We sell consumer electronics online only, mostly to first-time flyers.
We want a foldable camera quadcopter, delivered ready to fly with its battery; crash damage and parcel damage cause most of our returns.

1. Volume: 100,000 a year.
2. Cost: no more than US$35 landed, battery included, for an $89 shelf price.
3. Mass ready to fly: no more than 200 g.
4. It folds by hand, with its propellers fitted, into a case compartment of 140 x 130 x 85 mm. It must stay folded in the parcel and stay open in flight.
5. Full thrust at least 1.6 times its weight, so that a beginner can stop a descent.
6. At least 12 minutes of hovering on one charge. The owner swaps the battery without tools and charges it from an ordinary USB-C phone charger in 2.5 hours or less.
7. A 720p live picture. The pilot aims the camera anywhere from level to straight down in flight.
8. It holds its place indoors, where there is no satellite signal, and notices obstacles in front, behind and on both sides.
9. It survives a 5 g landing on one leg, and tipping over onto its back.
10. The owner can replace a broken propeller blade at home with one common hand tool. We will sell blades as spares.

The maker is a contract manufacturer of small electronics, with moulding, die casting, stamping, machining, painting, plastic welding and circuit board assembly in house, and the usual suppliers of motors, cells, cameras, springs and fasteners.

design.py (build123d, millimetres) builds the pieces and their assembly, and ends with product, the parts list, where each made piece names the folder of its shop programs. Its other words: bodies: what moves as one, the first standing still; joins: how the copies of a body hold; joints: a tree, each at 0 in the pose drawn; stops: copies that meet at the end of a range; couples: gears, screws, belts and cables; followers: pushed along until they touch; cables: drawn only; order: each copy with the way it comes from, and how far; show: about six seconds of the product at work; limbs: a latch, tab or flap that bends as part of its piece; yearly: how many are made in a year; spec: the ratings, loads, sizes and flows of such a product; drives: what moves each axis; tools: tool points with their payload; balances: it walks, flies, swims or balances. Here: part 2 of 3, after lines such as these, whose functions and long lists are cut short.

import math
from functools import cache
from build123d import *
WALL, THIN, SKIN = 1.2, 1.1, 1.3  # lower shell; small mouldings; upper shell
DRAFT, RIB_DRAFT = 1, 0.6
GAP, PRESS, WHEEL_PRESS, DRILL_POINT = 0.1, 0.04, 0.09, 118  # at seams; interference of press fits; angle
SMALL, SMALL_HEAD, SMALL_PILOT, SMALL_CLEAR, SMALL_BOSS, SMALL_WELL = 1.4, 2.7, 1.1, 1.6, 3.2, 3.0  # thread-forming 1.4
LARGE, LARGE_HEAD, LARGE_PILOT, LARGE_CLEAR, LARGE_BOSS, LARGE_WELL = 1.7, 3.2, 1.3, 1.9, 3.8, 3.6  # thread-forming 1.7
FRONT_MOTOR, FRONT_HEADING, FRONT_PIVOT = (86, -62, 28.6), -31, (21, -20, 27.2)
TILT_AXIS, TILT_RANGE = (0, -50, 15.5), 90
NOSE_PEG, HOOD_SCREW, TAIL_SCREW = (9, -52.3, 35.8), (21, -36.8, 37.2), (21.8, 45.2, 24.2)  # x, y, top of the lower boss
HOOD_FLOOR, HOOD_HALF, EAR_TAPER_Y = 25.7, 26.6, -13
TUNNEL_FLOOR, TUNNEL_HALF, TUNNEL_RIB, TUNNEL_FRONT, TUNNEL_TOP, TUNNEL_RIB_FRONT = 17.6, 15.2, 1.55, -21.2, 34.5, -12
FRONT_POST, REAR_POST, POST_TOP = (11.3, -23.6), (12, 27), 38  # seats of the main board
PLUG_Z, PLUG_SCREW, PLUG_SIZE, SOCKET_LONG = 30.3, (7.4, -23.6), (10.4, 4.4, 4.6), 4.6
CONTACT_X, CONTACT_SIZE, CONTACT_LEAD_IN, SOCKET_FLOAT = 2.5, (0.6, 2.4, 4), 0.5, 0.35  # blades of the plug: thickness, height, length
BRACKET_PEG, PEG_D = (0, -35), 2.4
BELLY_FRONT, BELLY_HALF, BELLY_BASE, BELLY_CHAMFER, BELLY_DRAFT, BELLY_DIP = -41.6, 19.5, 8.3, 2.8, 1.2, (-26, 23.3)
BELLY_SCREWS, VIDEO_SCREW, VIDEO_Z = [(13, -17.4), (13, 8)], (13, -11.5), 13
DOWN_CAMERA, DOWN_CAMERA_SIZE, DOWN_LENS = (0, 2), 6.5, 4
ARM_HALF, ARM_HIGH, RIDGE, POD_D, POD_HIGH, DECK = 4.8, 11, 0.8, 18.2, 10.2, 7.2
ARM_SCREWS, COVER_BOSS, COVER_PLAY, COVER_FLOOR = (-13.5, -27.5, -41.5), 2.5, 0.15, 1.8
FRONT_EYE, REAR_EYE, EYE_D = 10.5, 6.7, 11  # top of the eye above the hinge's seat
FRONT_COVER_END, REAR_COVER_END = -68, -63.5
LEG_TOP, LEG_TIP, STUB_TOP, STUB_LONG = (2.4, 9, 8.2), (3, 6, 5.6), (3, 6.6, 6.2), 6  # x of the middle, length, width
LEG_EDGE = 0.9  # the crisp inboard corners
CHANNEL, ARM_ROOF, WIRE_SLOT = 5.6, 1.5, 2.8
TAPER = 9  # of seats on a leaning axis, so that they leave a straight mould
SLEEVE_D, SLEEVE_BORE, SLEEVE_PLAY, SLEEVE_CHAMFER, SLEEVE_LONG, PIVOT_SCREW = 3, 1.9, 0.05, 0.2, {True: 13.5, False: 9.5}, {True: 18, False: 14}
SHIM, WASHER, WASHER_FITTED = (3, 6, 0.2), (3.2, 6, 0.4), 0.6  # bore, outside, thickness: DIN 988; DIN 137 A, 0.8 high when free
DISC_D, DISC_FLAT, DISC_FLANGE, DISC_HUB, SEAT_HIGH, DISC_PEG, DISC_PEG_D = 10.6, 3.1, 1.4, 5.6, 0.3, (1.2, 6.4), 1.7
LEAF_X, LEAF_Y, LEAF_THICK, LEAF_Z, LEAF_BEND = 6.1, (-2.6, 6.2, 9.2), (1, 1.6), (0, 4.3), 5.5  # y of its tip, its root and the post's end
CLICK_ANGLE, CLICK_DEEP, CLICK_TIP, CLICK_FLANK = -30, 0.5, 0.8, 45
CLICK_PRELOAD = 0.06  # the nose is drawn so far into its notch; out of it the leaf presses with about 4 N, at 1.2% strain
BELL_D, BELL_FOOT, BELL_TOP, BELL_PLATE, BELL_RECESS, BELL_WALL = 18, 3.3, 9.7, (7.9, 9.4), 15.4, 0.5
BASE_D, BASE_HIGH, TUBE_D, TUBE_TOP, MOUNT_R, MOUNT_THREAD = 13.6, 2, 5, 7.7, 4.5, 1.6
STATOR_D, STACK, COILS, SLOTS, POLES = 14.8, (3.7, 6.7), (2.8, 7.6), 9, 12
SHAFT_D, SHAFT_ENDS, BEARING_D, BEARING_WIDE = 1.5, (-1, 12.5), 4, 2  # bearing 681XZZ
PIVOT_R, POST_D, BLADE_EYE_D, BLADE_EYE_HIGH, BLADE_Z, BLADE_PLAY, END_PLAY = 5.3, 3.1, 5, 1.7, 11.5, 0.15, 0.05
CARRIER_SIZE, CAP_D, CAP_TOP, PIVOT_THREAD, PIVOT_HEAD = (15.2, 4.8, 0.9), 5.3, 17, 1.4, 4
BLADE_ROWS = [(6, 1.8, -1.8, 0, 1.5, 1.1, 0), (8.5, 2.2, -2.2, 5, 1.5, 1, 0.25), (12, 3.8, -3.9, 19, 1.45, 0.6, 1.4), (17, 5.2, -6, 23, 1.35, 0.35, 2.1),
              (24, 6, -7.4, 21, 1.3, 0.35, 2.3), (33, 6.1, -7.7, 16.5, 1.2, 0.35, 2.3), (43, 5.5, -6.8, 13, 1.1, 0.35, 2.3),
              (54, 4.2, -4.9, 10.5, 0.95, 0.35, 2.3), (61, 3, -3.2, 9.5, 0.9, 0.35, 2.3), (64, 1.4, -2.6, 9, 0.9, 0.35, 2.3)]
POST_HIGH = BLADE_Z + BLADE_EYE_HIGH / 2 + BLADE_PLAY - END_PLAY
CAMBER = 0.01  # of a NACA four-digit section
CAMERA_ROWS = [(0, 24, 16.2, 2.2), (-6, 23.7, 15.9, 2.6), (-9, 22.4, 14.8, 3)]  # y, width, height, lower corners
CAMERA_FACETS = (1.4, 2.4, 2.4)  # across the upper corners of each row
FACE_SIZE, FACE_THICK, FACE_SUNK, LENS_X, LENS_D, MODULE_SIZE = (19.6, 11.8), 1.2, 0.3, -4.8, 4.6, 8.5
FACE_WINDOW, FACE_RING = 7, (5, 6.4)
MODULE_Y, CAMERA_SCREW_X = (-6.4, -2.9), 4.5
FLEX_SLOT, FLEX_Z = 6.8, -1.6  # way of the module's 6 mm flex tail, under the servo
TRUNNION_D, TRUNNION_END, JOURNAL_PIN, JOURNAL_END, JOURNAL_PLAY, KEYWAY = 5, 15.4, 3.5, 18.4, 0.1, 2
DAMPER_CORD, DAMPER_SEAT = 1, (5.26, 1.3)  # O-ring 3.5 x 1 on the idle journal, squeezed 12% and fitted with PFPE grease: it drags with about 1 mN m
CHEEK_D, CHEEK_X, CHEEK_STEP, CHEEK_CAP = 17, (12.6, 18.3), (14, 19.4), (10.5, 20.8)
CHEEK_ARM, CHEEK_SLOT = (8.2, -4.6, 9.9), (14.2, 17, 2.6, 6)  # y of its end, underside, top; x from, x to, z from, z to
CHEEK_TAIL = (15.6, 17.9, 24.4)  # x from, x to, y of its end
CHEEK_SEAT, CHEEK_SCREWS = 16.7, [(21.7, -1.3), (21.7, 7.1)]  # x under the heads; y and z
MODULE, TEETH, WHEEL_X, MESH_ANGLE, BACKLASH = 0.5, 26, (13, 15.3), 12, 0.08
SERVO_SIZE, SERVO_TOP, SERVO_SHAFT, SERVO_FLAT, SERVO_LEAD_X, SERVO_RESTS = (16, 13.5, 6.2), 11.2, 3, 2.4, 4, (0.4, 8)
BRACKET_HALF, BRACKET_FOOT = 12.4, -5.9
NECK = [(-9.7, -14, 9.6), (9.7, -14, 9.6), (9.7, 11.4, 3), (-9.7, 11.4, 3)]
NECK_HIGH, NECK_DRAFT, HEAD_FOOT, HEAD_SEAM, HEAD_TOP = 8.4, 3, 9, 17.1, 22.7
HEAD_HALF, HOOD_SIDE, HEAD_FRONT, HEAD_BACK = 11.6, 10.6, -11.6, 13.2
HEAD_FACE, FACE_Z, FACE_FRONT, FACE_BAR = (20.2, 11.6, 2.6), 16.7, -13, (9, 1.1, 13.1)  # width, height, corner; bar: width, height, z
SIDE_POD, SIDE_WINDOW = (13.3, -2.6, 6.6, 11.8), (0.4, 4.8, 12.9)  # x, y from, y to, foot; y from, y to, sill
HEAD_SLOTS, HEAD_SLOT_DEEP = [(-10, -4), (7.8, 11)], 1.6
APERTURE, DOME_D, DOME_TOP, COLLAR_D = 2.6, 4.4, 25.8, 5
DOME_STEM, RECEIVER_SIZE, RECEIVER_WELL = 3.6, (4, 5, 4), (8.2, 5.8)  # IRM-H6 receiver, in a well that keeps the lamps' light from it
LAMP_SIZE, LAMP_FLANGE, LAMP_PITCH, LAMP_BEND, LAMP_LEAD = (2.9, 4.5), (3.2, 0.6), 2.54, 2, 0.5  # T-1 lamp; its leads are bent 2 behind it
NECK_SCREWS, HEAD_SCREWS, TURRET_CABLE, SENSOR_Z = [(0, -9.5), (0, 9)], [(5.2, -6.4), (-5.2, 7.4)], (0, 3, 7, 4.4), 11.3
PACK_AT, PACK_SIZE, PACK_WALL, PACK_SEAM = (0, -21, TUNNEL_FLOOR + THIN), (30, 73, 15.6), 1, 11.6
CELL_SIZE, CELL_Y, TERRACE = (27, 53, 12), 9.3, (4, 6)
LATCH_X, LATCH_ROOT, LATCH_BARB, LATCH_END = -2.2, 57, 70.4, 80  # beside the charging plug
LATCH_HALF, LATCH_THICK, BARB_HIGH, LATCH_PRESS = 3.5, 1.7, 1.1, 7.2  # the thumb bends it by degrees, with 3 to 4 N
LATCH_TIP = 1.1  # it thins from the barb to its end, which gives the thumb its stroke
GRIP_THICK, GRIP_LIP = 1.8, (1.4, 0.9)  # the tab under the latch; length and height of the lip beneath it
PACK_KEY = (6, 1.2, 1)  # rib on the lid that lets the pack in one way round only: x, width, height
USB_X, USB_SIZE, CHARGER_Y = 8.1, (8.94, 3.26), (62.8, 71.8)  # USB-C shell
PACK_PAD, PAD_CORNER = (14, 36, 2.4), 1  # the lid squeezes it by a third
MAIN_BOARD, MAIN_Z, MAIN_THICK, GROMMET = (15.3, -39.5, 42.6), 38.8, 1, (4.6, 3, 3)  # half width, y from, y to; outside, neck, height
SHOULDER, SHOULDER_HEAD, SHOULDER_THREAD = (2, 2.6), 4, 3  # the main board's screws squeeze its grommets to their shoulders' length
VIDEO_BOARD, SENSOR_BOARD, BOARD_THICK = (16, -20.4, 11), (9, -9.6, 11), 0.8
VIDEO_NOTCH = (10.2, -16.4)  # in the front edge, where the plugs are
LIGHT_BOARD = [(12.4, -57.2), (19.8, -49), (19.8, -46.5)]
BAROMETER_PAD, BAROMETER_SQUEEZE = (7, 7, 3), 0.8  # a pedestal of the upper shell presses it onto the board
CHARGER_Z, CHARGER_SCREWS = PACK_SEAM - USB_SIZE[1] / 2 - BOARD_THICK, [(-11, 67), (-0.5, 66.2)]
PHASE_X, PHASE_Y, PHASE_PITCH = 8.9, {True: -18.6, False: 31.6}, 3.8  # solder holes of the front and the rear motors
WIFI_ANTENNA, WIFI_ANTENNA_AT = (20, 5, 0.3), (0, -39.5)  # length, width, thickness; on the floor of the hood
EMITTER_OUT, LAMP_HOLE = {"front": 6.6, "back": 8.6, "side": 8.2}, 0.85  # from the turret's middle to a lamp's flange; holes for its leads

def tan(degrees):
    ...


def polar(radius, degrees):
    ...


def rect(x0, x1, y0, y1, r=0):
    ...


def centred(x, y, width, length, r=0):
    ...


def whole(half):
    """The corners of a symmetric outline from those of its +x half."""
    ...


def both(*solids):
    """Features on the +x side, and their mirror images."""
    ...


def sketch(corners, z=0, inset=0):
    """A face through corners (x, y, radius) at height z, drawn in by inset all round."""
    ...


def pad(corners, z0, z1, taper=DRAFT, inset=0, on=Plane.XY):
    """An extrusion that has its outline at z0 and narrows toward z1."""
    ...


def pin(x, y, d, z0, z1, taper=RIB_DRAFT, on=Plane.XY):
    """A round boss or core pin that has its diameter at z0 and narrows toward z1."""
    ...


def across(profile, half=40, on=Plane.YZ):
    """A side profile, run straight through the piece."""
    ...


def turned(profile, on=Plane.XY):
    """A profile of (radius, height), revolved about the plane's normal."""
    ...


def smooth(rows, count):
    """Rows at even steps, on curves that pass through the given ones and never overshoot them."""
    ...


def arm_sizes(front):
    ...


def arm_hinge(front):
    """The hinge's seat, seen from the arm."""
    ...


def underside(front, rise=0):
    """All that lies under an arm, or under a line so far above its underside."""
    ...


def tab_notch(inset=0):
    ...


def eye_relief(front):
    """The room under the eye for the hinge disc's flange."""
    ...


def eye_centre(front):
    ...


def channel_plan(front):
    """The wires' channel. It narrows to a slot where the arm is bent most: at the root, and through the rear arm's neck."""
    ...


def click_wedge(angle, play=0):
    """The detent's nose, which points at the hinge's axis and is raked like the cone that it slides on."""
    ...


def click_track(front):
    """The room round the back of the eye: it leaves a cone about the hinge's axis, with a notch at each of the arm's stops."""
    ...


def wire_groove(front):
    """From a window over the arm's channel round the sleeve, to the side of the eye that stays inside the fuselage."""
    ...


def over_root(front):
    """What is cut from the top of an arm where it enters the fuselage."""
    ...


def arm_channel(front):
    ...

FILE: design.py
@cache
def arm_moulding(front):
    px, py = eye_centre(front)
    lean = lambda z: ARM_HALF - z * tan(DRAFT)
    top = [(lean(ARM_HIGH), ARM_HIGH, 0.8)] if front else [(lean(ARM_HIGH), ARM_HIGH - RIDGE / 2, 0.5)]
    section = [(lean(-2), -2), *top, *([] if front else [(0, ARM_HIGH + RIDGE, 2)]), (-top[0][0], *top[0][1:]), (-lean(-2), -2)]
    inner = POD_D - 2 * WALL
    with BuildPart() as arm:
        extrude(Plane.YZ * sketch(section, px), -px - 5, dir=(1, 0, 0))
        if front:  # both sides run into the eye, which lies behind the arm's middle
            add(pad([(px, 0), (px + 11.5, 0), (px + 11.5, ARM_HALF - 0.3), (px + 1.4, py + EYE_D / 2 - 0.3)], 0, ARM_HIGH))
            add(pad([(px - 1, py - EYE_D / 2 + 0.2), (px + 12, -ARM_HALF - 0.7), (px + 12, -10), (px - 1, -10)], -2, ARM_HIGH + 1, -DRAFT), mode=Mode.SUBTRACT)
        add(pin(0, 0, POD_D, 0, POD_HIGH, DRAFT))
        add([underside(front), pin(0, 0, BELL_D + 1.2, POD_HIGH, ARM_HIGH + 2, -45)], mode=Mode.SUBTRACT)
        add(pin(px, py, EYE_D, -1, ARM_HIGH, DRAFT))
        add([*over_root(front), eye_relief(front), click_track(front)], mode=Mode.SUBTRACT)
        # channel for the wires, and the motor's deck
        add([arm_channel(front), pin(0, 0, inner, -1, DECK - THIN, DRAFT), pin(0, 0, inner - 0.2, DECK, ARM_HIGH, -DRAFT), tab_notch()], mode=Mode.SUBTRACT)
        add([pin(x, 0, SMALL_BOSS + 0.1, ARM_HIGH - 0.2, COVER_BOSS) for x in ARM_SCREWS])
        add([pin(x, 0, SMALL_PILOT, COVER_BOSS, ARM_HIGH - 2.5, 0.3) for x in ARM_SCREWS], mode=Mode.SUBTRACT)
        with BuildSketch(Plane.XY.offset(DECK + 1)):
            Circle(2.1)
            with PolarLocations(MOUNT_R, 3):
                Circle(MOUNT_THREAD / 2 + 0.1)
            with Locations((-MOUNT_R - 1, 0)):
                RectangleRounded(3.4, 3.2, 0.8)
        extrude(amount=-3, mode=Mode.SUBTRACT)
        add(wire_groove(front), mode=Mode.SUBTRACT)
    return arm.part


def build_arm(front):
    top, r = arm_sizes(front)[5], (SLEEVE_D + SLEEVE_PLAY) / 2
    with BuildPart() as arm:
        add(arm_moulding(front))
        # the sleeve's bearing, drilled and reamed on its leaning axis, with a lead-in
        add(turned([(0, 0), (r + 0.3, 0), (r + 0.3, DISC_FLANGE), (r, DISC_FLANGE + 0.3), (r, top + 1), (0, top + 1)], arm_hinge(front)), mode=Mode.SUBTRACT)
    return arm.part


@cache
def make_front_left_arm():
    return build_arm(True)


def make_front_right_arm():
    with BuildPart() as arm:
        add(make_front_left_arm())
        mirror(about=Plane.XZ, mode=Mode.REPLACE)
    return arm.part


@cache
def make_rear_left_arm():
    return build_arm(False)


def make_rear_right_arm():
    with BuildPart() as arm:
        add(make_rear_left_arm())
        mirror(about=Plane.XZ, mode=Mode.REPLACE)
    return arm.part


def build_cover(front):
    plug, end = POD_D - 2 * WALL - 2 * COVER_PLAY, FRONT_COVER_END if front else REAR_COVER_END
    top, tip, long = (LEG_TOP, LEG_TIP, FRONT_MOTOR[2]) if front else (STUB_TOP, LEG_TIP, STUB_LONG)
    outline = lambda x, length, width: [(px, py, LEG_EDGE if px < x else r) for px, py, r in centred(x, 0, length, width, width / 3)]
    rings = lambda inset, z0, z1: [sketch(outline(*size), z, inset) for size, z in ((top, z0), (tip, z1))]
    with BuildPart() as cover:
        with BuildSketch(Plane.XY.offset(-1)):
            add(sketch(channel_plan(front), inset=COVER_PLAY))
            Rectangle(-2 * end, POD_D, mode=Mode.INTERSECT)
        extrude(amount=8)
        add(underside(front, WALL).cut(underside(front)), mode=Mode.INTERSECT)
        # a skirt in the pod takes the leg's load to the motor's deck; it is open toward the arm for the wires
        add(pin(0, 0, plug, 0, DECK - THIN - GAP / 2, DRAFT))
        add([pin(0, 0, plug - 2 * WALL, COVER_FLOOR, DECK, -RIB_DRAFT), pad(rect(-POD_D, 0, -CHANNEL / 2 - 0.5, CHANNEL / 2 + 0.5), COVER_FLOOR, DECK, -DRAFT)],
            mode=Mode.SUBTRACT)
        # side tabs that close the notches in the arm
        tabs = across(whole([(ARM_HALF + GAP, 0), (ARM_HALF + GAP - 5 * tan(DRAFT), 5), (ARM_HALF - WALL + 5 * tan(RIB_DRAFT), 5),
                             (ARM_HALF - WALL, WALL)]), 60)
        add(tabs & tab_notch(COVER_PLAY))
        loft(rings(0, 0, -long), ruled=True)
        fillet(cover.faces().sort_by(Axis.Z)[0].edges(), 0.8)
        loft(rings(THIN, COVER_FLOOR, WALL - long), ruled=True, mode=Mode.SUBTRACT)
        add([pin(x, 0, SMALL_WELL + 2, 0.5, COVER_BOSS) for x in ARM_SCREWS])
        with Locations(Plane((0, 0, 0), z_dir=(0, 0, -1), x_dir=(1, 0, 0))):
            with Locations([(x, 0) for x in ARM_SCREWS]):
                CounterBoreHole(SMALL_CLEAR / 2, SMALL_WELL / 2, COVER_BOSS - WALL, COVER_BOSS + 1)
    return cover.part


def make_front_cover():
    return build_cover(True)


def make_rear_cover():
    return build_cover(False)


@cache
def make_left_hinge_disc():
    """The thrust face under an arm's eye. Its hub carries the sleeve; a leaf on a post beside it clicks into the eye's notches."""
    (tip, root, end), (thin, thick), (foot, top) = LEAF_Y, LEAF_THICK, LEAF_Z
    post, bore = LEAF_X - 0.55, (SLEEVE_D - PRESS) / 2
    nose = click_wedge(CLICK_ANGLE, CLICK_PRELOAD * math.cos(math.radians(CLICK_FLANK)))
    with BuildPart() as disc:
        Cylinder(DISC_D / 2, DISC_FLANGE, align=(Align.CENTER, Align.CENTER, Align.MIN))
        add(pad([(-3, 4), (LEAF_X, 0), (LEAF_X + 0.5, end), (post + 0.4, end + 0.2), (DISC_FLAT + 0.6, end - 0.9), (0, end - 0.9, 1.5)], foot, DISC_FLANGE - GAP, 0))
        add(pad([(post, end - 0.4, 0.5), (post, 0), (LEAF_X - 0.4, tip - 0.3), (LEAF_X + thin, tip + 0.4, 1.5), (LEAF_X + thick, root),
                 (LEAF_X + thick, end + 0.4, 0.6)], foot, top))
        add(pad(rect(DISC_FLAT, LEAF_X, -DISC_D, root, 1.2), -0.5, top + GAP, -DRAFT), mode=Mode.SUBTRACT)  # frees the leaf
        add(nose & pad([(DISC_FLAT + 0.2, tip - 1), (LEAF_X - 1.6, tip - 1, 0.5), (LEAF_X + thin - 0.2, tip + 0.2), (LEAF_X + thin - 0.2, 2), (DISC_FLAT + 0.2, 2)],
                       foot, top))
        add([pin(0, 0, DISC_HUB, 0, -WALL, TAPER), pin(*DISC_PEG, DISC_PEG_D, foot, -1, TAPER)])
        add(turned([(0, -WALL), (bore, -WALL), (bore, DISC_FLANGE - 0.3), (bore + 0.3, DISC_FLANGE), (0, DISC_FLANGE)]), mode=Mode.SUBTRACT)
    return disc.part


def make_right_hinge_disc():
    with BuildPart() as disc:
        add(make_left_hinge_disc())
        mirror(about=Plane.XZ, mode=Mode.REPLACE)
    return disc.part


def make_sleeve(front):
    with BuildPart() as sleeve:
        with BuildSketch():
            Circle(SLEEVE_D / 2)
            Circle(SLEEVE_BORE / 2, mode=Mode.SUBTRACT)
        extrude(amount=SLEEVE_LONG[front])
        chamfer(sleeve.edges().filter_by(GeomType.CIRCLE).group_by(SortBy.RADIUS)[-1], SLEEVE_CHAMFER)
    return sleeve.part


def make_shim():
    bore, outside, thick = SHIM
    with BuildPart() as shim:
        with BuildSketch():
            Circle(outside / 2)
            Circle(bore / 2 + 0.02, mode=Mode.SUBTRACT)
        extrude(amount=thick)
    return shim.part


def make_wave_washer():
    """Drawn at its fitted height, with its rim on the shim."""
    bore, outside, thick = WASHER
    arch = WASHER_FITTED - thick
    with BuildPart() as washer:
        with BuildSketch(Plane.XZ):
            with BuildLine():
                for z in (0, thick):
                    ThreePointArc((-outside, z - 3 * arch), (0, z + arch), (outside, z - 3 * arch))
                for x in (-outside, outside):
                    Line((x, -3 * arch), (x, thick - 3 * arch))
            make_face()
        extrude(amount=outside, both=True)
        add(turned(rect(bore / 2, outside / 2, -1, 2)), mode=Mode.INTERSECT)
    return washer.part


# ------------------------------------------------------------------ motor and rotor
def make_motor_base():
    with BuildPart() as base:
        with BuildSketch():
            Circle(BASE_D / 2)
            with PolarLocations(MOUNT_R, 3):
                Circle(MOUNT_THREAD / 2, mode=Mode.SUBTRACT)
            with PolarLocations(BASE_D / 2, 3, 60):
                Circle(3, mode=Mode.SUBTRACT)
        extrude(amount=BASE_HIGH)
        add(pin(0, 0, TUBE_D, 0, TUBE_TOP, 0))
        add([pin(0, 0, BEARING_D - 0.8, 0, TUBE_TOP, 0), pin(0, 0, BEARING_D, 0, BEARING_WIDE, 0), pin(0, 0, BEARING_D, TUBE_TOP - BEARING_WIDE, TUBE_TOP, 0)],
            mode=Mode.SUBTRACT)
    return base.part


def make_motor_stator():
    with BuildPart() as stator:
        with BuildSketch(Plane.XY.offset(STACK[0])):
            Circle(STATOR_D / 2)
            Circle(STATOR_D / 2 - 0.6, mode=Mode.SUBTRACT)
            with PolarLocations(STATOR_D / 2, SLOTS, 180):
                Rectangle(2, 1.2, mode=Mode.SUBTRACT)
            with PolarLocations(STATOR_D / 4, SLOTS):
                Rectangle(STATOR_D / 2 - 0.6, 1.2)
            Circle(TUBE_D / 2 + 0.9)
            Circle(TUBE_D / 2, mode=Mode.SUBTRACT)
        extrude(amount=STACK[1] - STACK[0])
        with PolarLocations(0, SLOTS):  # coils
            add(pad(rect(-1.2, 1.2, *COILS, 1), TUBE_D / 2 + 1.1, STATOR_D / 2 - 0.9, 0, on=Plane.YZ))
    return stator.part


def make_motor_bearing():
    with BuildPart() as bearing:
        add(turned(rect(SHAFT_D / 2 + 0.01, BEARING_D / 2, 0, BEARING_WIDE)))
        add([turned(rect(1.1, 1.65, z - 0.1, z + 0.1)) for z in (0, BEARING_WIDE)], mode=Mode.SUBTRACT)  # shields
    return bearing.part


def make_motor_bell():
    r, (under, seat), (tail, tip) = BELL_D / 2, BELL_PLATE, SHAFT_ENDS
    with BuildPart() as bell:
        with BuildSketch(Plane.XZ):
            Polygon((0, tail), (SHAFT_D / 2, tail), (SHAFT_D / 2, TUBE_TOP + 0.05), (1.05, TUBE_TOP + 0.05), (1.05, under), (r - BELL_WALL, under),
                    (r - BELL_WALL, BELL_FOOT), (r, BELL_FOOT), (r, BELL_TOP - 0.8),
                    (r - 0.7, BELL_TOP), (BELL_RECESS / 2, BELL_TOP), (BELL_RECESS / 2, seat), (SHAFT_D / 2, seat), (SHAFT_D / 2, tip), (0, tip), align=None)
        revolve(axis=Axis.Z)
        with BuildSketch(Plane.XY.offset(under - 0.1)):  # four windows, and two tapped holes on opposite spokes
            with PolarLocations(0, 4):
                add(sketch([(1.5, 1.5, 0.6), (7, 1.5, 0.6), (5.2, 5.2, 2), (1.5, 7, 0.6)]))
            with PolarLocations(PIVOT_R, 2):
                Circle(PIVOT_THREAD / 2)
        extrude(amount=2, mode=Mode.SUBTRACT)
        add(turned(rect(0.55, 1, -0.4, -0.05)), mode=Mode.SUBTRACT)  # groove of the clip
    return bell.part


def make_motor_magnets():
    with BuildPart() as ring:
        with BuildSketch(Plane.XY.offset(STACK[0] - 0.3)):
            Circle(BELL_D / 2 - BELL_WALL)
            Circle(STATOR_D / 2 + 0.2, mode=Mode.SUBTRACT)
            with PolarLocations(STATOR_D / 2 + 0.4, POLES):
                Rectangle(1, 0.7, mode=Mode.SUBTRACT)
        extrude(amount=STACK[1] - STACK[0] + 0.8)
    return ring.part


def make_motor_clip():
    with BuildPart() as clip:
        with BuildSketch(Plane.XY.offset(-0.35)):
            Circle(1.5)
            Circle(0.55, mode=Mode.SUBTRACT)
            Rectangle(2, 0.9, align=(Align.MIN, Align.CENTER), mode=Mode.SUBTRACT)
        extrude(amount=0.3)
    return clip.part


def make_blade_carrier():
    (long, wide, thick), seat = CARRIER_SIZE, BELL_PLATE[1]
    with BuildPart() as carrier:
        with BuildSketch(Plane.XZ):
            add(sketch([(0, seat), (CAP_D / 2 + 0.5, seat), (CAP_D / 2 + 0.5, seat + thick), (CAP_D / 2, seat + thick + 0.3), (CAP_D / 2 - 0.1, CAP_TOP, 1.1),
                        (0, CAP_TOP)]))
        revolve(axis=Axis.Z)
        with BuildSketch(Plane.XY.offset(seat)):  # the bar that lies on two spokes of the bell
            SlotOverall(long, wide)
        extrude(amount=thick, taper=DRAFT)
        add(pin(0, 0, SHAFT_D + 0.2, seat, CAP_TOP - 1.6), mode=Mode.SUBTRACT)
        with PolarLocations(PIVOT_R, 2):  # hollow posts, longer than the blades' eyes
            add([pin(0, 0, POST_D + 1.2, seat + 0.2, BLADE_Z - BLADE_EYE_HIGH / 2 - END_PLAY), pin(0, 0, POST_D, seat + 0.2, POST_HIGH, 0)])
        with Locations((0, 0, POST_HIGH)), PolarLocations(PIVOT_R, 2):
            Hole(PIVOT_THREAD / 2 + 0.05)
    return carrier.part


def blade_point(row, share, side):
    """The point at this share of a section's chord behind the leading edge: on its back (side 1), its face (-1) or its camber line (0)."""
    radius, lead, trail, pitch, thick, land, rise = row
    y = lead + (trail - lead) * share
    aerofoil = 2.969 * math.sqrt(abs(share)) - 1.26 * share - 3.516 * share ** 2 + 2.843 * share ** 3 - 1.036 * share ** 4
    return Vector(radius - PIVOT_R, y, rise + y * tan(pitch) - CAMBER * y * y + side * ((thick - 0.35 * land) * aerofoil + land * share) / 2)


def blade_rows():
    return smooth(BLADE_ROWS, 24)


@cache
def make_anticlockwise_blade():
    sections = []
    for row in blade_rows():
        steps = range(-6, 7)  # from the trailing edge along the face, round the nose and along the back
        skin = Edge.make_spline([blade_point(row, (k / 6) ** 2, math.copysign(1, k)) for k in steps], parameters=[k + 6 for k in steps])
        sections.append(Face(Wire([skin, Edge.make_line(skin @ 1, skin @ 0)])))
    with BuildPart() as blade:
        loft(sections)
        Cylinder(BLADE_EYE_D / 2, BLADE_EYE_HIGH, rotation=(0, 0, 180))
        Cylinder(POST_D / 2 + BLADE_PLAY / 2, 2 * BLADE_EYE_HIGH, rotation=(0, 0, 180), mode=Mode.SUBTRACT)
    return blade.part


def make_clockwise_blade():
    with BuildPart() as blade:
        add(make_anticlockwise_blade())
        mirror(about=Plane.XZ, mode=Mode.REPLACE)
    return blade.part


# ------------------------------------------------------------------ camera and its tilt drive
SERVO_AT = polar(MODULE * TEETH, MESH_ANGLE)
FORWARD = Plane.XZ  # heights on this plane run toward the nose


def camera_ring(row, inset=0, y=None):
    (at, wide, high, corner), facet = row, CAMERA_FACETS[CAMERA_ROWS.index(row)]
    half = [(wide / 2, -high / 2, corner), (wide / 2, high / 2 - facet, 0.8), (wide / 2 - facet, high / 2, 0.8)]
    return FORWARD * sketch(whole(half), -(at if y is None else y), inset)


def flex_slot():
    """The flex tail's way out of the camera. It spans the tilt, so that the tail bends only near the axis."""
    return pad(rect(LENS_X - FLEX_SLOT / 2, LENS_X + FLEX_SLOT / 2, -12, FLEX_Z + 1, 0.5), 1 - FLEX_Z, -12, -DRAFT, on=FORWARD)


def make_camera_front():
    face = CAMERA_ROWS[-1][0]
    wall = face + FACE_SUNK + FACE_THICK + THIN
    with BuildPart() as front:
        loft([camera_ring(row) for row in CAMERA_ROWS], ruled=True)
        fillet(front.faces().sort_by(Axis.Y)[0].edges(), 0.4)
        loft([camera_ring(CAMERA_ROWS[0], THIN), camera_ring(CAMERA_ROWS[1], THIN, wall)], ruled=True, mode=Mode.SUBTRACT)
        seat = centred(0, 0, FACE_SIZE[0] + 0.2, FACE_SIZE[1] + 0.2, 2.1)  # of the faceplate, behind a bevelled bezel
        add([pad(seat, -face - FACE_SUNK - FACE_THICK, 1 - face, -2, on=FORWARD), pad(seat, -face - FACE_SUNK, 1 - face, -40, on=FORWARD)], mode=Mode.SUBTRACT)
        # the module's pocket, a screw boss and the trunnions
        add([pad(centred(LENS_X - 0.5, 0, MODULE_SIZE + 3.5, MODULE_SIZE + 2.5, 0.8), 0.2 - wall, -wall - 2, on=FORWARD),
             pin(CAMERA_SCREW_X, 0, SMALL_BOSS + 0.2, 0.2 - wall, 0, on=FORWARD)])
        inner = CAMERA_ROWS[0][1] / 2 - THIN + 0.1
        add(both(turned([(0, inner), (TRUNNION_D / 2, inner), (TRUNNION_D / 2, TRUNNION_END - 0.3), (TRUNNION_D / 2 - 0.3, TRUNNION_END),
                         (JOURNAL_PIN / 2, TRUNNION_END),
                         (JOURNAL_PIN / 2, JOURNAL_END - 0.3), (JOURNAL_PIN / 2 - 0.3, JOURNAL_END), (0, JOURNAL_END)], Plane.YZ)))
        add([pad(centred(LENS_X, 0, MODULE_SIZE + 0.1, MODULE_SIZE + 0.1), -wall, -wall - 3, -DRAFT, on=FORWARD),
             pin(LENS_X, 0, LENS_D + 0.2, -wall - 1, -face, 0, FORWARD),
             pin(CAMERA_SCREW_X, 0, SMALL_PILOT, 0, -wall - 0.5, 0.3, FORWARD),
             pad(rect(WHEEL_X[0] - 0.4, TRUNNION_END + 1, -KEYWAY / 2, KEYWAY / 2), -JOURNAL_PIN / 2 - 0.02, -4, 0, on=FORWARD),  # keyway on the left
             flex_slot()], mode=Mode.SUBTRACT)
    return front.part


def camera_drum(depth=0):
    _, wide, high, corner = CAMERA_ROWS[0]
    return pad(centred(0, 0, wide, high + 0.6, corner), 0, -high, inset=depth, on=FORWARD) & pin(0, 0, high - 2 * depth, -wide, wide, 0, Plane.YZ)


def trunnion_notches():
    return both(pin(0, 0, TRUNNION_D + 0.1, CAMERA_ROWS[0][1] / 2 - 2, CHEEK_X[1], 0, Plane.YZ))

def make_camera_back():
    _, wide, high, _ = CAMERA_ROWS[0]
    with BuildPart() as back:
        add(camera_drum())
        add(camera_drum(THIN), mode=Mode.SUBTRACT)
        # screw well, the post behind the module, and two tongues that locate the halves
        add([post & camera_drum(THIN / 2)
             for post in (pin(CAMERA_SCREW_X, 0, SMALL_WELL + 2.2, -high, 0, on=FORWARD), pin(LENS_X, 2.2, 2.2, -high, 0, on=FORWARD))])
        add(pin(LENS_X, 2.2, 2.2 - 2 * high * tan(RIB_DRAFT), 0, -MODULE_Y[1] - 0.05, on=FORWARD))
        for way, x, long in ((1, 0, 9), (-1, CAMERA_SCREW_X - 0.5, 6)):
            add([pad(centred(x, way * (high / 2 - THIN - 0.3), long + 1, 2), -5, 0, RIB_DRAFT, on=FORWARD) & pin(0, 0, high - THIN, -wide, wide, 0, Plane.YZ),
                 pad(centred(x, way * (high / 2 - THIN - 0.7), long, THIN), 0, 1.5, RIB_DRAFT, on=FORWARD)])
        add([pin(CAMERA_SCREW_X, 0, SMALL_WELL, -WALL, -high, -RIB_DRAFT, FORWARD), pin(CAMERA_SCREW_X, 0, SMALL_CLEAR, 1, -2, 0, FORWARD),
             *trunnion_notches(), flex_slot()], mode=Mode.SUBTRACT)
    return back.part


def make_faceplate():
    with BuildPart() as plate:
        with BuildSketch():
            RectangleRounded(*FACE_SIZE, 2)
            with Locations((LENS_X, 0)):
                RectangleRounded(FACE_WINDOW, FACE_WINDOW, 1.4, mode=Mode.SUBTRACT)
        extrude(amount=FACE_THICK)
        with BuildSketch(Plane.XY.offset(FACE_THICK)):  # the line between its two fields, and the ring of the dummy lens
            SlotOverall(FACE_SIZE[1] - 2.5, 0.5, rotation=90)
            with Locations((FACE_RING[0], 0)):
                Circle(FACE_RING[1] / 2)
                Circle(FACE_RING[1] / 2 - 0.6, mode=Mode.SUBTRACT)
                Circle(1.2)
        extrude(amount=-0.15, mode=Mode.SUBTRACT)
    return plate.part


def gear_outline(first):
    """Involute teeth, 20 degrees; the middle of the first one lies at that angle."""
    pitch, pressure = MODULE * TEETH / 2, math.radians(20)
    base, involute = pitch * math.cos(pressure), lambda a: math.tan(a) - a
    half = lambda r: math.degrees((math.pi * MODULE / 2 - BACKLASH / 2) / (2 * pitch) + involute(pressure) - involute(math.acos(min(base / r, 1))))
    radii, edges = (base, pitch + 0.1, pitch + MODULE), []
    root = pitch - 1.25 * MODULE
    for k in range(TEETH):
        middle = first + k * 360 / TEETH
        up, down = ([Vector(polar(r, middle + way * half(r))) for r in radii] for way in (-1, 1))
        feet = [Vector(polar(root, a)) for a in (middle - half(base), middle + half(base), middle + 360 / TEETH - half(base))]
        edges += [Edge.make_line(feet[0], up[0]), Edge.make_three_point_arc(*up), Edge.make_line(up[-1], down[-1]), Edge.make_three_point_arc(*down[::-1]),
                  Edge.make_line(down[0], feet[1]), Edge.make_line(feet[1], feet[2])]
    return Face(Wire(edges))


def build_wheel(first, hub):
    wide = WHEEL_X[1] - WHEEL_X[0]
    with BuildPart() as wheel:
        extrude(gear_outline(first), wide, dir=(0, 0, 1))
        add(turned([(hub, wide + 1), (hub + 0.1, wide - 1), (4.9, wide - 1), (5, wide + 1)]), mode=Mode.SUBTRACT)
    return wheel.part


def make_tilt_wheel():
    with BuildPart() as wheel:
        add(build_wheel(MESH_ANGLE, TRUNNION_D / 2 + 1.1))
        with BuildSketch():
            Circle((TRUNNION_D - WHEEL_PRESS) / 2)
            with Locations((JOURNAL_PIN / 2 + GAP, 0)):
                Rectangle(2, KEYWAY, align=(Align.MIN, Align.CENTER), mode=Mode.SUBTRACT)  # key
        extrude(amount=WHEEL_X[1] - WHEEL_X[0], mode=Mode.SUBTRACT)
    return wheel.part


def servo_shaft(play):
    with BuildSketch() as shaft:
        Circle(SERVO_SHAFT / 2 + play)
        Rectangle(2 * SERVO_SHAFT, SERVO_FLAT + 2 * play, mode=Mode.INTERSECT)
    return shaft.sketch


def make_servo_wheel():
    with BuildPart() as wheel:
        add(build_wheel(MESH_ANGLE + 180 + 180 / TEETH, SERVO_SHAFT / 2 + 1.2))
        extrude(servo_shaft(-WHEEL_PRESS / 2), WHEEL_X[1] - WHEEL_X[0], mode=Mode.SUBTRACT)
    return wheel.part


def servo_plan(play=0):
    """The servo's case seen along its shaft, from the tilt axis."""
    (y, z), (_, long, wide) = SERVO_AT, SERVO_SIZE
    return rect(y - wide / 2 - play, y - wide / 2 + long + play, z - wide / 2 - play, z + wide / 2 + play)


def make_servo_case():
    with BuildPart() as case:
        add(pad([(*c[:2], 0.5) for c in servo_plan()], SERVO_TOP - SERVO_SIZE[0], SERVO_TOP, 0, on=Plane.YZ))
        add(pin(*SERVO_AT, SERVO_SHAFT + 1.8, SERVO_TOP, WHEEL_X[0] - 0.2, 0, Plane.YZ))
        add(pin(*SERVO_AT, SERVO_SHAFT + 0.1, SERVO_TOP - 2, WHEEL_X[0], 0, Plane.YZ), mode=Mode.SUBTRACT)
    return case.part


def make_servo_output():
    with BuildPart() as output:
        extrude(servo_shaft(0), WHEEL_X[1] - WHEEL_X[0] - 0.1)
        add(pin(0, 0, SERVO_SHAFT, 0, SERVO_TOP - 1.95 - WHEEL_X[0], 0))
    return output.part


BRACKET_TOP = HOOD_FLOOR - TILT_AXIS[2]


def cheek_pilots():
    return [pin(*screw, SMALL_PILOT, CHEEK_TAIL[0] + 0.1, SERVO_TOP - 0.2, 0.3, Plane.YZ) for screw in CHEEK_SCREWS]


def make_camera_bracket():
    (y0, z0, _), _, (y1, z1, _), _ = servo_plan(GAP / 2)
    plate, front = BRACKET_TOP - THIN, BELLY_FRONT - TILT_AXIS[1]
    x, y = FRONT_POST[0], FRONT_POST[1] - TILT_AXIS[1]
    stop, screws = SERVO_TOP - SERVO_SIZE[0] - GAP, CHEEK_SCREWS[0][0]
    with BuildPart() as bracket:
        add(pad(whole([(BRACKET_HALF, front), (BRACKET_HALF, screws - 1.6), (CHEEK_TAIL[0], screws - 1.6), (CHEEK_TAIL[0], y + 2.1, 1)]), plate,
                BRACKET_TOP, 0))
        walls = [(rect(-BRACKET_HALF, BRACKET_HALF, front, y0 + 0.1), BRACKET_FOOT), (rect(SERVO_TOP, BRACKET_HALF, front + 0.5, y1 + 0.5), z0),
                 (rect(stop - 1.1, stop + 0.05, front + 0.5, y1 + 0.5), z0),
                 (rect(stop - 1, BRACKET_HALF, y1 - 0.05, y1 + WALL), z0), *((centred(rib, (y0 + y1) / 2, THIN, y1 - y0 + 1), z1 - 0.05) for rib in SERVO_RESTS)]
        add([pad(wall, plate, foot, 0.55) for wall, foot in walls])
        add(both(pad(rect(SERVO_TOP + GAP, CHEEK_TAIL[0], screws - 1.6, screws + 1.6), plate, CHEEK_SCREWS[0][1] - 1.7, 0.55)))
        add(both(*(pin(*screw, SMALL_BOSS - 0.4, CHEEK_TAIL[0] - 1, CHEEK_TAIL[0], 0, Plane.YZ) for screw in CHEEK_SCREWS)))
        shaft = SERVO_SHAFT / 2 + 1
        add([pad([(SERVO_AT[0] - shaft - 0.1, z0 - 1), (SERVO_AT[0] + shaft + 0.1, z0 - 1), (SERVO_AT[0] + shaft, SERVO_AT[1] + shaft, shaft - 0.2),
                  (SERVO_AT[0] - shaft, SERVO_AT[1] + shaft, shaft - 0.2)],
                 SERVO_TOP - 0.05, BRACKET_HALF + 1, 0, on=Plane.YZ),  # for the servo's shaft
             pad(centred(SERVO_LEAD_X, y1 + 0.5, 3, 3), z0 - 1, SERVO_AT[1] + 0.2),  # for its lead
             pad(centred(LENS_X, front, FLEX_SLOT + 0.4, 5), BRACKET_FOOT - 1, FLEX_Z + 0.9),  # for the camera's flex tail
             pin(BRACKET_PEG[0], BRACKET_PEG[1] - TILT_AXIS[1], PEG_D + GAP, plate, BRACKET_TOP, 0),
             *both(pin(x, y, LARGE_CLEAR, plate - 1, BRACKET_TOP + 1, 0), *cheek_pilots())], mode=Mode.SUBTRACT)
    return bracket.part


def cheek_slot():
    x0, x1, z0, z1 = CHEEK_SLOT
    mouth = math.sqrt((CHEEK_D / 2) ** 2 - z1 ** 2)
    flare = across([(-2, 0), (-2, z1 + (2 - mouth) * tan(25)), (-31, z1 + (31 - mouth) * tan(25)), (-31, 0)])  # its top meets the drum without a feather edge
    return pad(rect(x0, x1, z0, z1 + 15, 0.5), 3, 30, -RIB_DRAFT, on=FORWARD) & flare


def cheek_mouth():
    """Where the servo's wheel reaches into a cheek."""
    end, low, high = CHEEK_ARM
    return pad(rect(end - 2.6, end + 1, low + WALL, high - WALL), CHEEK_X[0], CHEEK_TAIL[0], on=Plane.YZ)


@cache
def make_left_cheek():
    (inner, outer), (end, low, high), (tail_in, tail_out, tail_end) = CHEEK_X, CHEEK_ARM, CHEEK_TAIL
    arm = [(0, low), (end, low), (end, high), (end - 3, high), (0, CHEEK_D / 2 - 1.5)]
    with BuildPart() as cheek:
        with BuildSketch(Plane.XZ):
            add(sketch([(0, inner), (CHEEK_D / 2, inner), (CHEEK_D / 2 - 0.1, outer, 0.9), (CHEEK_STEP[0] / 2, outer),
                        (CHEEK_STEP[0] / 2 - 0.1, CHEEK_STEP[1], 0.7), (CHEEK_CAP[0] / 2, CHEEK_STEP[1]),
                        (CHEEK_CAP[0] / 2 - 0.1, CHEEK_CAP[1], 0.5), (0, CHEEK_CAP[1])]))
        add(Plane.YZ * revolve(axis=Axis.Z, mode=Mode.PRIVATE))
        add(pad(arm, inner, outer - 0.1, on=Plane.YZ))
        # room for the wheels, the trunnion's bearing, and the tail that is screwed to the bracket
        add([pin(0, 0, CHEEK_D - 2 * THIN, inner, outer - THIN, DRAFT, Plane.YZ),
             pin(0, 0, CHEEK_STEP[0] - 2 * THIN, inner, CHEEK_STEP[1] - THIN, DRAFT, Plane.YZ),
             pad(arm, inner, outer - THIN - 0.1, inset=WALL, on=Plane.YZ), cheek_mouth()], mode=Mode.SUBTRACT)
        add([pad(rect(end - 0.5, tail_end, low + 0.6, high - 0.1), tail_in, tail_out, on=Plane.YZ),
             pin(0, 0, DAMPER_SEAT[0] + 2.1, CHEEK_STEP[1] - 0.5, TRUNNION_END + GAP, on=Plane.YZ)])
        add([pin(0, 0, JOURNAL_PIN + JOURNAL_PLAY, TRUNNION_END, CHEEK_CAP[1] - WALL, 0.1, Plane.YZ),
             pin(0, 0, JOURNAL_PIN + 0.9, TRUNNION_END, TRUNNION_END + 1, 45, Plane.YZ),
             *(pin(*screw, d, x, tail_out + 1, 0, Plane.YZ) for screw in CHEEK_SCREWS for d, x in ((SMALL_CLEAR, inner), (SMALL_WELL, CHEEK_SEAT))),
             cheek_slot()], mode=Mode.SUBTRACT)
    return cheek.part


def make_right_cheek():
    with BuildPart() as cheek:
        add(make_left_cheek())
        mirror(about=Plane.YZ, mode=Mode.REPLACE)
        add(pin(0, 0, DAMPER_SEAT[0], -TRUNNION_END, -TRUNNION_END - GAP - DAMPER_SEAT[1], 0, Plane.YZ), mode=Mode.SUBTRACT)
    return cheek.part


def make_damper_ring():
    with BuildPart() as ring:
        Torus((JOURNAL_PIN + DAMPER_CORD) / 2, DAMPER_CORD / 2)
    return ring.part


def build_camera_module(size, high, lens, reach):
    with BuildPart() as module:
        Box(size, size, high, align=(Align.CENTER, Align.CENTER, Align.MAX))
        add(turned([(0, 0), (lens / 2, 0), (lens / 2, reach), (lens / 2 - 0.6, reach), (lens / 2 - 1, reach - 0.3), (0.6, reach - 0.1), (0, reach - 0.05)]))
    return module.part


def make_front_camera_module():
    return build_camera_module(MODULE_SIZE, MODULE_Y[1] - MODULE_Y[0], LENS_D, 2.1)


def make_downward_camera_module():
    return build_camera_module(DOWN_CAMERA_SIZE, VIDEO_Z - BELLY_BASE - THIN - GAP, DOWN_LENS, 0.9)


# ------------------------------------------------------------------ obstacle turret
def make_turret_neck():
    with BuildPart() as neck:
        add(pad(NECK, 0, NECK_HIGH, NECK_DRAFT))
        fillet(neck.faces().sort_by(Axis.Z)[-1].edges(), 0.5)
        add(pad(NECK, NECK_HIGH, HEAD_FOOT, inset=1.6))
        add(pad(NECK, 0, NECK_HIGH - 0.7, NECK_DRAFT, THIN), mode=Mode.SUBTRACT)
        add([pin(x, y, SMALL_BOSS + 0.2, NECK_HIGH, 0) for x, y in NECK_SCREWS])
        add([*(pin(x, y, SMALL_PILOT, 0, NECK_HIGH - 1.5, 0.3) for x, y in NECK_SCREWS), *(pin(x, y, SMALL_CLEAR, 5, HEAD_FOOT, 0) for x, y in HEAD_SCREWS),
             pad(centred(*TURRET_CABLE, 1), 5, HEAD_FOOT, 0)], mode=Mode.SUBTRACT)
    return neck.part


def head_plan(half):
    return [(-half, HEAD_FRONT, 1.2), (half, HEAD_FRONT, 1.2), (half, HEAD_BACK, 2), (-half, HEAD_BACK, 2)]


def base_notches():
    """Openings in the rim of the turret's base: for the face, the emitters and the side slots."""
    wide, high, _ = HEAD_FACE
    y0, y1, sill = SIDE_WINDOW
    notch = lambda a, b, z, r: [(a, z, r), (b, z, r), (b + 0.2, HEAD_SEAM + 4), (a - 0.2, HEAD_SEAM + 4)]
    return [pad(notch(-wide / 2 + 1.4, wide / 2 - 1.4, FACE_Z - high / 2 + 0.6, 1), -HEAD_FRONT - 2, 30, 0, on=FORWARD),
            pad(notch(-2, 2, sill, 1), -HEAD_BACK + 2, -30, 0, on=FORWARD),
            *both(pad(notch(y0, y1, sill, 0.5), HEAD_HALF - 2, 30, 0, on=Plane.YZ),
                  *(pad(notch(a, b, HEAD_SEAM - HEAD_SLOT_DEEP, 0.6), HEAD_HALF - 2, 30, 0, on=Plane.YZ) for a, b in HEAD_SLOTS))]


def make_turret_base():
    x, y0, y1, foot = SIDE_POD
    with BuildPart() as base:
        add(pad(head_plan(HEAD_HALF), HEAD_SEAM, HEAD_FOOT))
        add(across(whole([(HEAD_HALF + 0.05, HEAD_FOOT, 2.8), (HEAD_HALF + 0.3, HEAD_TOP)]), 30, FORWARD), mode=Mode.INTERSECT)
        add(both(pad([(HEAD_HALF - 0.6, y0 - 1.2), (x, y0 + 0.6, 0.8), (x, y1, 0.8), (HEAD_HALF - 0.6, y1)], HEAD_SEAM, foot)))
        room = pad(head_plan(HEAD_HALF), HEAD_SEAM, HEAD_FOOT + THIN, inset=THIN)
        room &= across(whole([(HEAD_HALF - 1, HEAD_FOOT + THIN, 1.8), (HEAD_HALF - 0.8, HEAD_TOP)]), 30, FORWARD)
        add([room, *base_notches()], mode=Mode.SUBTRACT)
        # screw bosses, and ribs that back the board under the receiver's well
        add([*(pin(x, y, SMALL_BOSS + 0.4, HEAD_FOOT + 0.5, SENSOR_Z) for x, y in HEAD_SCREWS),
             *both(pad(centred(RECEIVER_WELL[0] / 2 + 0.5, -1, 1, 3.6), HEAD_FOOT + 0.5, SENSOR_Z))])
        add([*(pin(x, y, SMALL_CLEAR, 5, SENSOR_Z, 0) for x, y in HEAD_SCREWS), pad(centred(*TURRET_CABLE, 1), 5, SENSOR_Z, 0)], mode=Mode.SUBTRACT)
    return base.part


def hood_body(depth=0):
    arch = across(whole([(HOOD_SIDE + 0.05 - depth, 0), (HOOD_SIDE + 0.05 - depth, HEAD_TOP - depth, 3.2 - depth)]), 30, FORWARD)
    return pad(head_plan(HOOD_SIDE), HEAD_SEAM, HEAD_TOP + 1, inset=depth) & arch


def make_turret_hood():
    x, y0, y1, _ = SIDE_POD
    wide, high, _ = HEAD_FACE
    with BuildPart() as hood:
        add(hood_body())
        add(pad(whole([(HEAD_HALF, HEAD_FRONT + GAP, 1.2), (HEAD_HALF, y0 - 0.8), (x, y0 + 0.6, 0.8), (x, y1, 0.8), (HEAD_HALF, y1),
                       (HEAD_HALF, HEAD_BACK - GAP, 2)]), HEAD_SEAM, HEAD_SEAM + 1, 8))  # eaves
        add(hood_body(THIN), mode=Mode.SUBTRACT)
        add(pad(rect(-wide / 2 + 1.6, wide / 2 - 1.6, HEAD_FRONT - 0.3, HEAD_FRONT + 0.6), HEAD_SEAM + 0.5, FACE_Z - high / 2 + 1.4))
        # the face, with its raised rim and bar
        face = centred(0, FACE_Z, *HEAD_FACE)
        add([pad(face, -HEAD_FRONT + 0.05, -FACE_FRONT, 3, on=FORWARD),
             pad(face, -HEAD_FRONT - 1, -HEAD_FRONT + 0.05, 0, on=FORWARD) & pad(rect(-20, 20, -20, 20), HEAD_SEAM, 30, 0).cut(hood_body(THIN))])
        add(pad(face, -FACE_FRONT, -FACE_FRONT - 0.35, 20, 1, FORWARD), mode=Mode.SUBTRACT)
        add(pad(centred(0, FACE_BAR[2], *FACE_BAR[:2], 0.5), -FACE_FRONT - 0.5, -FACE_FRONT, 10, on=FORWARD))
        # screw bosses, the receiver's well down to the board, the dome's seat and room for the front lamp's nose
        board, well = SENSOR_Z + BOARD_THICK, centred(0, 0, *RECEIVER_WELL, 0.5)
        add([*(pin(x, y, SMALL_BOSS + 0.2, HEAD_TOP - 0.6, board) for x, y in HEAD_SCREWS), pad(well, board, HEAD_TOP - 0.6, -RIB_DRAFT, -THIN)])
        add([pad(well, board, HEAD_TOP - THIN, RIB_DRAFT), pad(centred(0, HEAD_FRONT + 1, LAMP_SIZE[0] + 1.1, 2), FACE_Z + 1.8, board, -RIB_DRAFT),
             pin(0, 0, DOME_STEM + GAP, HEAD_SEAM, DOME_TOP, 0), pin(0, FACE_Z, APERTURE, -HEAD_FRONT - 2, 20, 0, FORWARD),
             *(pin(x, y, SMALL_PILOT, SENSOR_Z, SENSOR_Z + 7, 0.3) for x, y in HEAD_SCREWS)], mode=Mode.SUBTRACT)
    return hood.part


def make_receiver_dome():
    """A light guide that stands on the hood: the hollow cone in its top turns echoes from all round down onto the receiver."""
    foot = SENSOR_Z + BOARD_THICK + RECEIVER_SIZE[2] + 0.6
    with BuildPart() as dome:
        with BuildSketch(Plane.XZ):
            add(sketch([(0, foot), (DOME_STEM / 2 - 0.3, foot), (DOME_STEM / 2 - 0.05, foot + 0.3), (DOME_STEM / 2, HEAD_TOP), (COLLAR_D / 2, HEAD_TOP),
                        (COLLAR_D / 2, HEAD_TOP + 1), (DOME_D / 2, HEAD_TOP + 1), (DOME_D / 2 - 0.03, DOME_TOP, 0.6), (1.4, DOME_TOP), (0, DOME_TOP - 1.4)]))
        revolve(axis=Axis.Z)
    return dome.part


def build_emitter(high):
    """A T-1 infrared lamp that looks along +y, its leads bent down through the board."""
    (d, long), (flange, lip), back, tail = LAMP_SIZE, LAMP_FLANGE, -LAMP_BEND - LAMP_LEAD / 2, -BOARD_THICK - 0.5
    lead = [(0.2, high + LAMP_LEAD / 2), (back, high + LAMP_LEAD / 2), (back, tail), (back + LAMP_LEAD, tail), (back + LAMP_LEAD, high - LAMP_LEAD / 2),
            (0.2, high - LAMP_LEAD / 2)]
    with BuildPart() as lamp:
        add(turned([(0, 0), (flange / 2, 0), (flange / 2, lip), (d / 2, lip), (d / 2, long, 1.4), (0, long)], Plane((0, 0, high), z_dir=(0, 1, 0))))
        add(both(pad(lead, (LAMP_PITCH - LAMP_LEAD) / 2, (LAMP_PITCH + LAMP_LEAD) / 2, 0, on=Plane.YZ)))
    return lamp.part


def make_front_emitter():
    return build_emitter(FACE_Z - SENSOR_Z - BOARD_THICK)


def make_side_emitter():
    return build_emitter(2.8)


def make_receiver():
    wide, long, high = RECEIVER_SIZE
    with BuildPart() as receiver:
        Box(wide, long, high - 1.4, align=(Align.CENTER, Align.CENTER, Align.MIN))
        add(turned([(0, 1), (1.6, 1), (1.6, high, 1.3), (0, high)]))
        add(both(*(pad(rect(wide / 2 - 0.2, 3.4, y - 0.25, y + 0.25), 0, 0.4, 0) for y in (-LAMP_PITCH / 2, LAMP_PITCH / 2))))  # leads
    return receiver.part


# ------------------------------------------------------------------ battery pack
def pack_plan():
    return rect(-PACK_SIZE[0] / 2, PACK_SIZE[0] / 2, 0, PACK_SIZE[1], 1.5)


def pack_ports():
    """The openings that both halves share: for the socket in front and the charging port behind."""
    return [pad(centred(0, PACK_SEAM, PLUG_SIZE[0] + 2 * SOCKET_FLOAT, PLUG_SIZE[2] + GAP), -2, 20, 0, on=FORWARD),
            pad(centred(USB_X, PACK_SEAM, USB_SIZE[0] + 0.5, USB_SIZE[1] + 0.5, 0.8), 2 - PACK_SIZE[1], -20 - PACK_SIZE[1], 0, on=FORWARD)]


def make_battery_tray():
    with BuildPart() as tray:
        add(pad(pack_plan(), PACK_SEAM, 0, RIB_DRAFT))
        chamfer(tray.faces().sort_by(Axis.Z)[0].edges(), 0.4)
        add(pad(pack_plan(), PACK_SEAM, PACK_WALL, RIB_DRAFT, PACK_WALL), mode=Mode.SUBTRACT)
        add([*(pin(x, y, SMALL_BOSS + 0.2, 0.5, CHARGER_Z) for x, y in CHARGER_SCREWS),
             pad(rect(USB_X - 0.6, USB_X + 0.6, CHARGER_Y[0] + 0.2, PACK_SIZE[1] - 0.6), 0.5, CHARGER_Z, RIB_DRAFT),
             pad(rect(-PACK_SIZE[0] / 2 + 0.6, PACK_SIZE[0] / 2 - 0.6, CHARGER_Y[0] - 0.2, CHARGER_Y[0] + 0.8), 0.5, 5, RIB_DRAFT)])
        # the finger's grip under the latch, which is also its stop, and the lip that the fingertip pulls on
        long, high = GRIP_LIP
        add([pad(rect(LATCH_X - LATCH_HALF, LATCH_X + LATCH_HALF, y, LATCH_END), PACK_SEAM, PACK_SEAM - deep, 0)
             for y, deep in ((PACK_SIZE[1] - PACK_WALL + 0.2, GRIP_THICK), (LATCH_END - long, GRIP_THICK + high))])
        add([*pack_ports(), *(pin(x, y, SMALL_PILOT, CHARGER_Z, CHARGER_Z - 6, 0.3) for x, y in CHARGER_SCREWS)], mode=Mode.SUBTRACT)
    return tray.part


def latch_slots():
    return [pad(rect(x - 0.5, x + 0.5, LATCH_ROOT, LATCH_END + 2, 0.45), PACK_SIZE[2] - 2.4, PACK_SIZE[2] + 2, 0)
            for x in (LATCH_X - LATCH_HALF - 0.5, LATCH_X + LATCH_HALF + 0.5)]


def under_latch():
    return pad(rect(LATCH_X - LATCH_HALF - 1, LATCH_X + LATCH_HALF + 1, LATCH_ROOT, LATCH_END + 2), 0, PACK_SIZE[2] - PACK_WALL, 0)


def make_battery_lid():
    _, long, high = PACK_SIZE
    tongue = lambda *size: [pad(centred(*size), high - 0.5, PACK_SEAM, RIB_DRAFT, -0.2),
                            pad(centred(*size), PACK_SEAM, PACK_SEAM - 1.2, RIB_DRAFT)]  # locates the lid on the tray
    with BuildPart() as lid:
        add(pad(pack_plan(), PACK_SEAM, high, RIB_DRAFT))
        chamfer(lid.faces().sort_by(Axis.Z)[-1].edges(), 0.4)
        add(pad(pack_plan(), PACK_SEAM, high - PACK_WALL, RIB_DRAFT, PACK_WALL), mode=Mode.SUBTRACT)
        add(both(pad(centred(PLUG_SIZE[0] / 2 + 1.1 + SOCKET_FLOAT, PACK_WALL + 2.3, 2, 2), high - 0.5, PACK_SEAM - 1.2, RIB_DRAFT)))  # keepers behind the socket's flange
        for x, y, wide, length in ((10.4, PACK_WALL + 0.55, 3, 1), (PACK_SIZE[0] / 2 - PACK_WALL - 0.55, 6, 1, 4)):
            add(both(*tongue(x, y, wide, length)))
        add(tongue(-10.3, long - PACK_WALL - 0.55, 5, 1))
        add([*pack_ports(), *latch_slots(), under_latch()], mode=Mode.SUBTRACT)
        x, wide, proud = PACK_KEY
        add(pad(rect(x - wide / 2, x + wide / 2, 0.8, long - 0.8, 0.5), high, high + proud, 3))
        # a thick band from side to side, in which the latch is rooted
        add(across([(LATCH_ROOT - 9, high - PACK_WALL + GAP), (LATCH_ROOT - 6, high - LATCH_THICK), (LATCH_ROOT - GAP, high - LATCH_THICK),
                    (LATCH_ROOT - GAP, high - PACK_WALL + GAP)], PACK_SIZE[0] / 2 - PACK_WALL / 2))
        # the latch: a barb with a ramp, and a ribbed thumb tab
        ribs = [p for k in range(5) for p in ((LATCH_END - 1.2 * k, high), (LATCH_END - 1.2 * k - 0.2, high + 0.4), (LATCH_END - 1.2 * k - 0.6, high + 0.4),
                                              (LATCH_END - 1.2 * k - 0.8, high))]
        barb = [(LATCH_BARB, high), (LATCH_BARB - 0.03, high + BARB_HIGH), (LATCH_BARB - 0.6, high + BARB_HIGH), (LATCH_BARB - 4, high)]
        add(across([(LATCH_ROOT - 2, high), (LATCH_ROOT - 2, high - LATCH_THICK), (LATCH_BARB, high - LATCH_THICK),
                    (LATCH_END, high - LATCH_TIP), *ribs, *barb], LATCH_HALF, Plane.YZ.offset(LATCH_X)))
    return lid.part


def make_cell():
    wide, long, thick = CELL_SIZE
    with BuildPart() as cell:
        with Locations((0, long / 2, thick / 2)):
            Box(wide, long, thick)
        fillet(cell.edges().filter_by(Axis.Y), 1.5)
        add(pad(rect(-wide / 2 + 2, wide / 2 - 2, -TERRACE[0], 0), 0, TERRACE[1], 0))  # tabs and protection board, under tape
    return cell.part


def make_cell_pad():
    with BuildPart() as foam:
        with BuildSketch():
            RectangleRounded(*PACK_PAD[:2], PAD_CORNER)
        extrude(amount=PACK_PAD[2])
    return foam.part


def make_battery_plug():
    wide, long, high = PLUG_SIZE
    ear = PLUG_SCREW[1] - TUNNEL_FRONT
    with BuildPart() as plug:
        Box(wide, long, high, align=(Align.CENTER, Align.MAX, Align.CENTER))
        add(pad(centred(0, ear, 2 * PLUG_SCREW[0] + 3.2, 3.2, 1.5), high / 2 - 1, high / 2, 0))
        thick, tall, reach = CONTACT_SIZE
        blade = centred(CONTACT_X, 0, thick, tall)
        add(both(pad(blade, 0.1, 0.8 - reach, 0, on=FORWARD), pad(blade, 0.8 - reach, -reach, 15, on=FORWARD)))
        add(both(pin(PLUG_SCREW[0], ear, SMALL_CLEAR, 0, high, 0)), mode=Mode.SUBTRACT)
    return plug.part


def make_battery_socket():
    wide, _, high = PLUG_SIZE
    with BuildPart() as socket:
        Box(wide, SOCKET_LONG, high, align=(Align.CENTER, Align.MIN, Align.CENTER))
        add([pad(centred(0, 0, wide + 2.6, high + 1), -PACK_WALL - 0.2, -PACK_WALL - 1.2, 0, on=FORWARD)])  # flange, on which it floats sideways
        thick, tall, reach = CONTACT_SIZE
        slot = centred(CONTACT_X, 0, thick + 0.04, tall + 0.6)  # between its sprung contacts
        add(both(pad(slot, 1, -reach - 0.2, 0, on=FORWARD), pad(slot, -0.9, 0, -math.degrees(math.atan(CONTACT_LEAD_IN / 0.9)), on=FORWARD)), mode=Mode.SUBTRACT)
    return socket.part


# ------------------------------------------------------------------ boards
def build_board(corners, thick, holes, d):
    with BuildPart() as board:
        with BuildSketch():
            add(sketch(corners))
            with Locations(holes):
                Circle(d / 2, mode=Mode.SUBTRACT)
        extrude(amount=thick)
    return board.part


def pairs(*places):
    return [(side * x, y) for x, y, *_ in places for side in (1, -1)]


def phase_holes(front, side):
    return [(side * PHASE_X, PHASE_Y[front] + k * PHASE_PITCH) for k in range(3)]


def board_plan(half, y0, y1):
    return rect(-half, half, y0, y1, 1.5)


BOARDS = {"main": (board_plan(*MAIN_BOARD), MAIN_THICK, pairs(FRONT_POST, REAR_POST), GROMMET[1]),
          "video": (whole([(*VIDEO_NOTCH, 0.6), (VIDEO_NOTCH[0], VIDEO_BOARD[1], 1), *board_plan(*VIDEO_BOARD)[1:3]]), BOARD_THICK,
                    pairs(*BELLY_SCREWS, VIDEO_SCREW), LARGE_CLEAR),
          "sensor": (board_plan(*SENSOR_BOARD), BOARD_THICK, HEAD_SCREWS, SMALL_CLEAR),
          "light": (whole(LIGHT_BOARD), BOARD_THICK, pairs(NOSE_PEG), LARGE_CLEAR),
          "charger": (rect(-13.6, 13.6, *CHARGER_Y, 0.6), BOARD_THICK, CHARGER_SCREWS, SMALL_CLEAR)}


def lamp_places():
    """On the sensor board."""
    out, y = EMITTER_OUT, (SIDE_WINDOW[0] + SIDE_WINDOW[1]) / 2
    return {"front": Location((0, -out["front"], 0), 180), "back": Location((0, out["back"], 0)),
            "left": Location((out["side"], y, 0), -90), "right": Location((-out["side"], y, 0), 90)}


def lamp_feet():
    return {name: [tuple((place * Pos(side * LAMP_PITCH / 2, -LAMP_BEND, 0)).position)[:2] for side in (1, -1)] for name, place in lamp_places().items()}


def make_main_board():
    return build_board(*BOARDS["main"])


def make_video_board():
    return build_board(*BOARDS["video"])


def make_sensor_board():
    with BuildPart() as board:
        add(build_board(*BOARDS["sensor"]))
        with Locations([(*foot, BOARD_THICK) for feet in lamp_feet().values() for foot in feet]):
            Hole(LAMP_HOLE / 2)
    return board.part


def make_light_board():
    return build_board(*BOARDS["light"])


def make_charger_board():
    return build_board(*BOARDS["charger"])


def make_barometer_foam():
    with BuildPart() as foam:
        with BuildSketch():
            RectangleRounded(*BAROMETER_PAD[:2], PAD_CORNER)
        extrude(amount=BAROMETER_PAD[2])
    return foam.part


def make_grommet():
    outside, neck, high = GROMMET
    lip = (high - MAIN_THICK) / 2
    with BuildPart() as grommet:
        add(turned([(SHOULDER[0] / 2, 0), (outside / 2, 0), (outside / 2, lip), (neck / 2, lip), (neck / 2, high - lip), (outside / 2, high - lip),
                    (outside / 2, high), (SHOULDER[0] / 2, high)]))
    return grommet.part


def make_wifi_antenna():
    long, high, thick = WIFI_ANTENNA
    with BuildPart() as antenna:
        with BuildSketch():
            RectangleRounded(long, high, 0.8)
        extrude(amount=thick)
        with Locations((0, 0, thick)):  # the lead's solder joint
            Box(2, 1.6, 1.2, align=(Align.CENTER, Align.CENTER, Align.MIN))
    return antenna.part
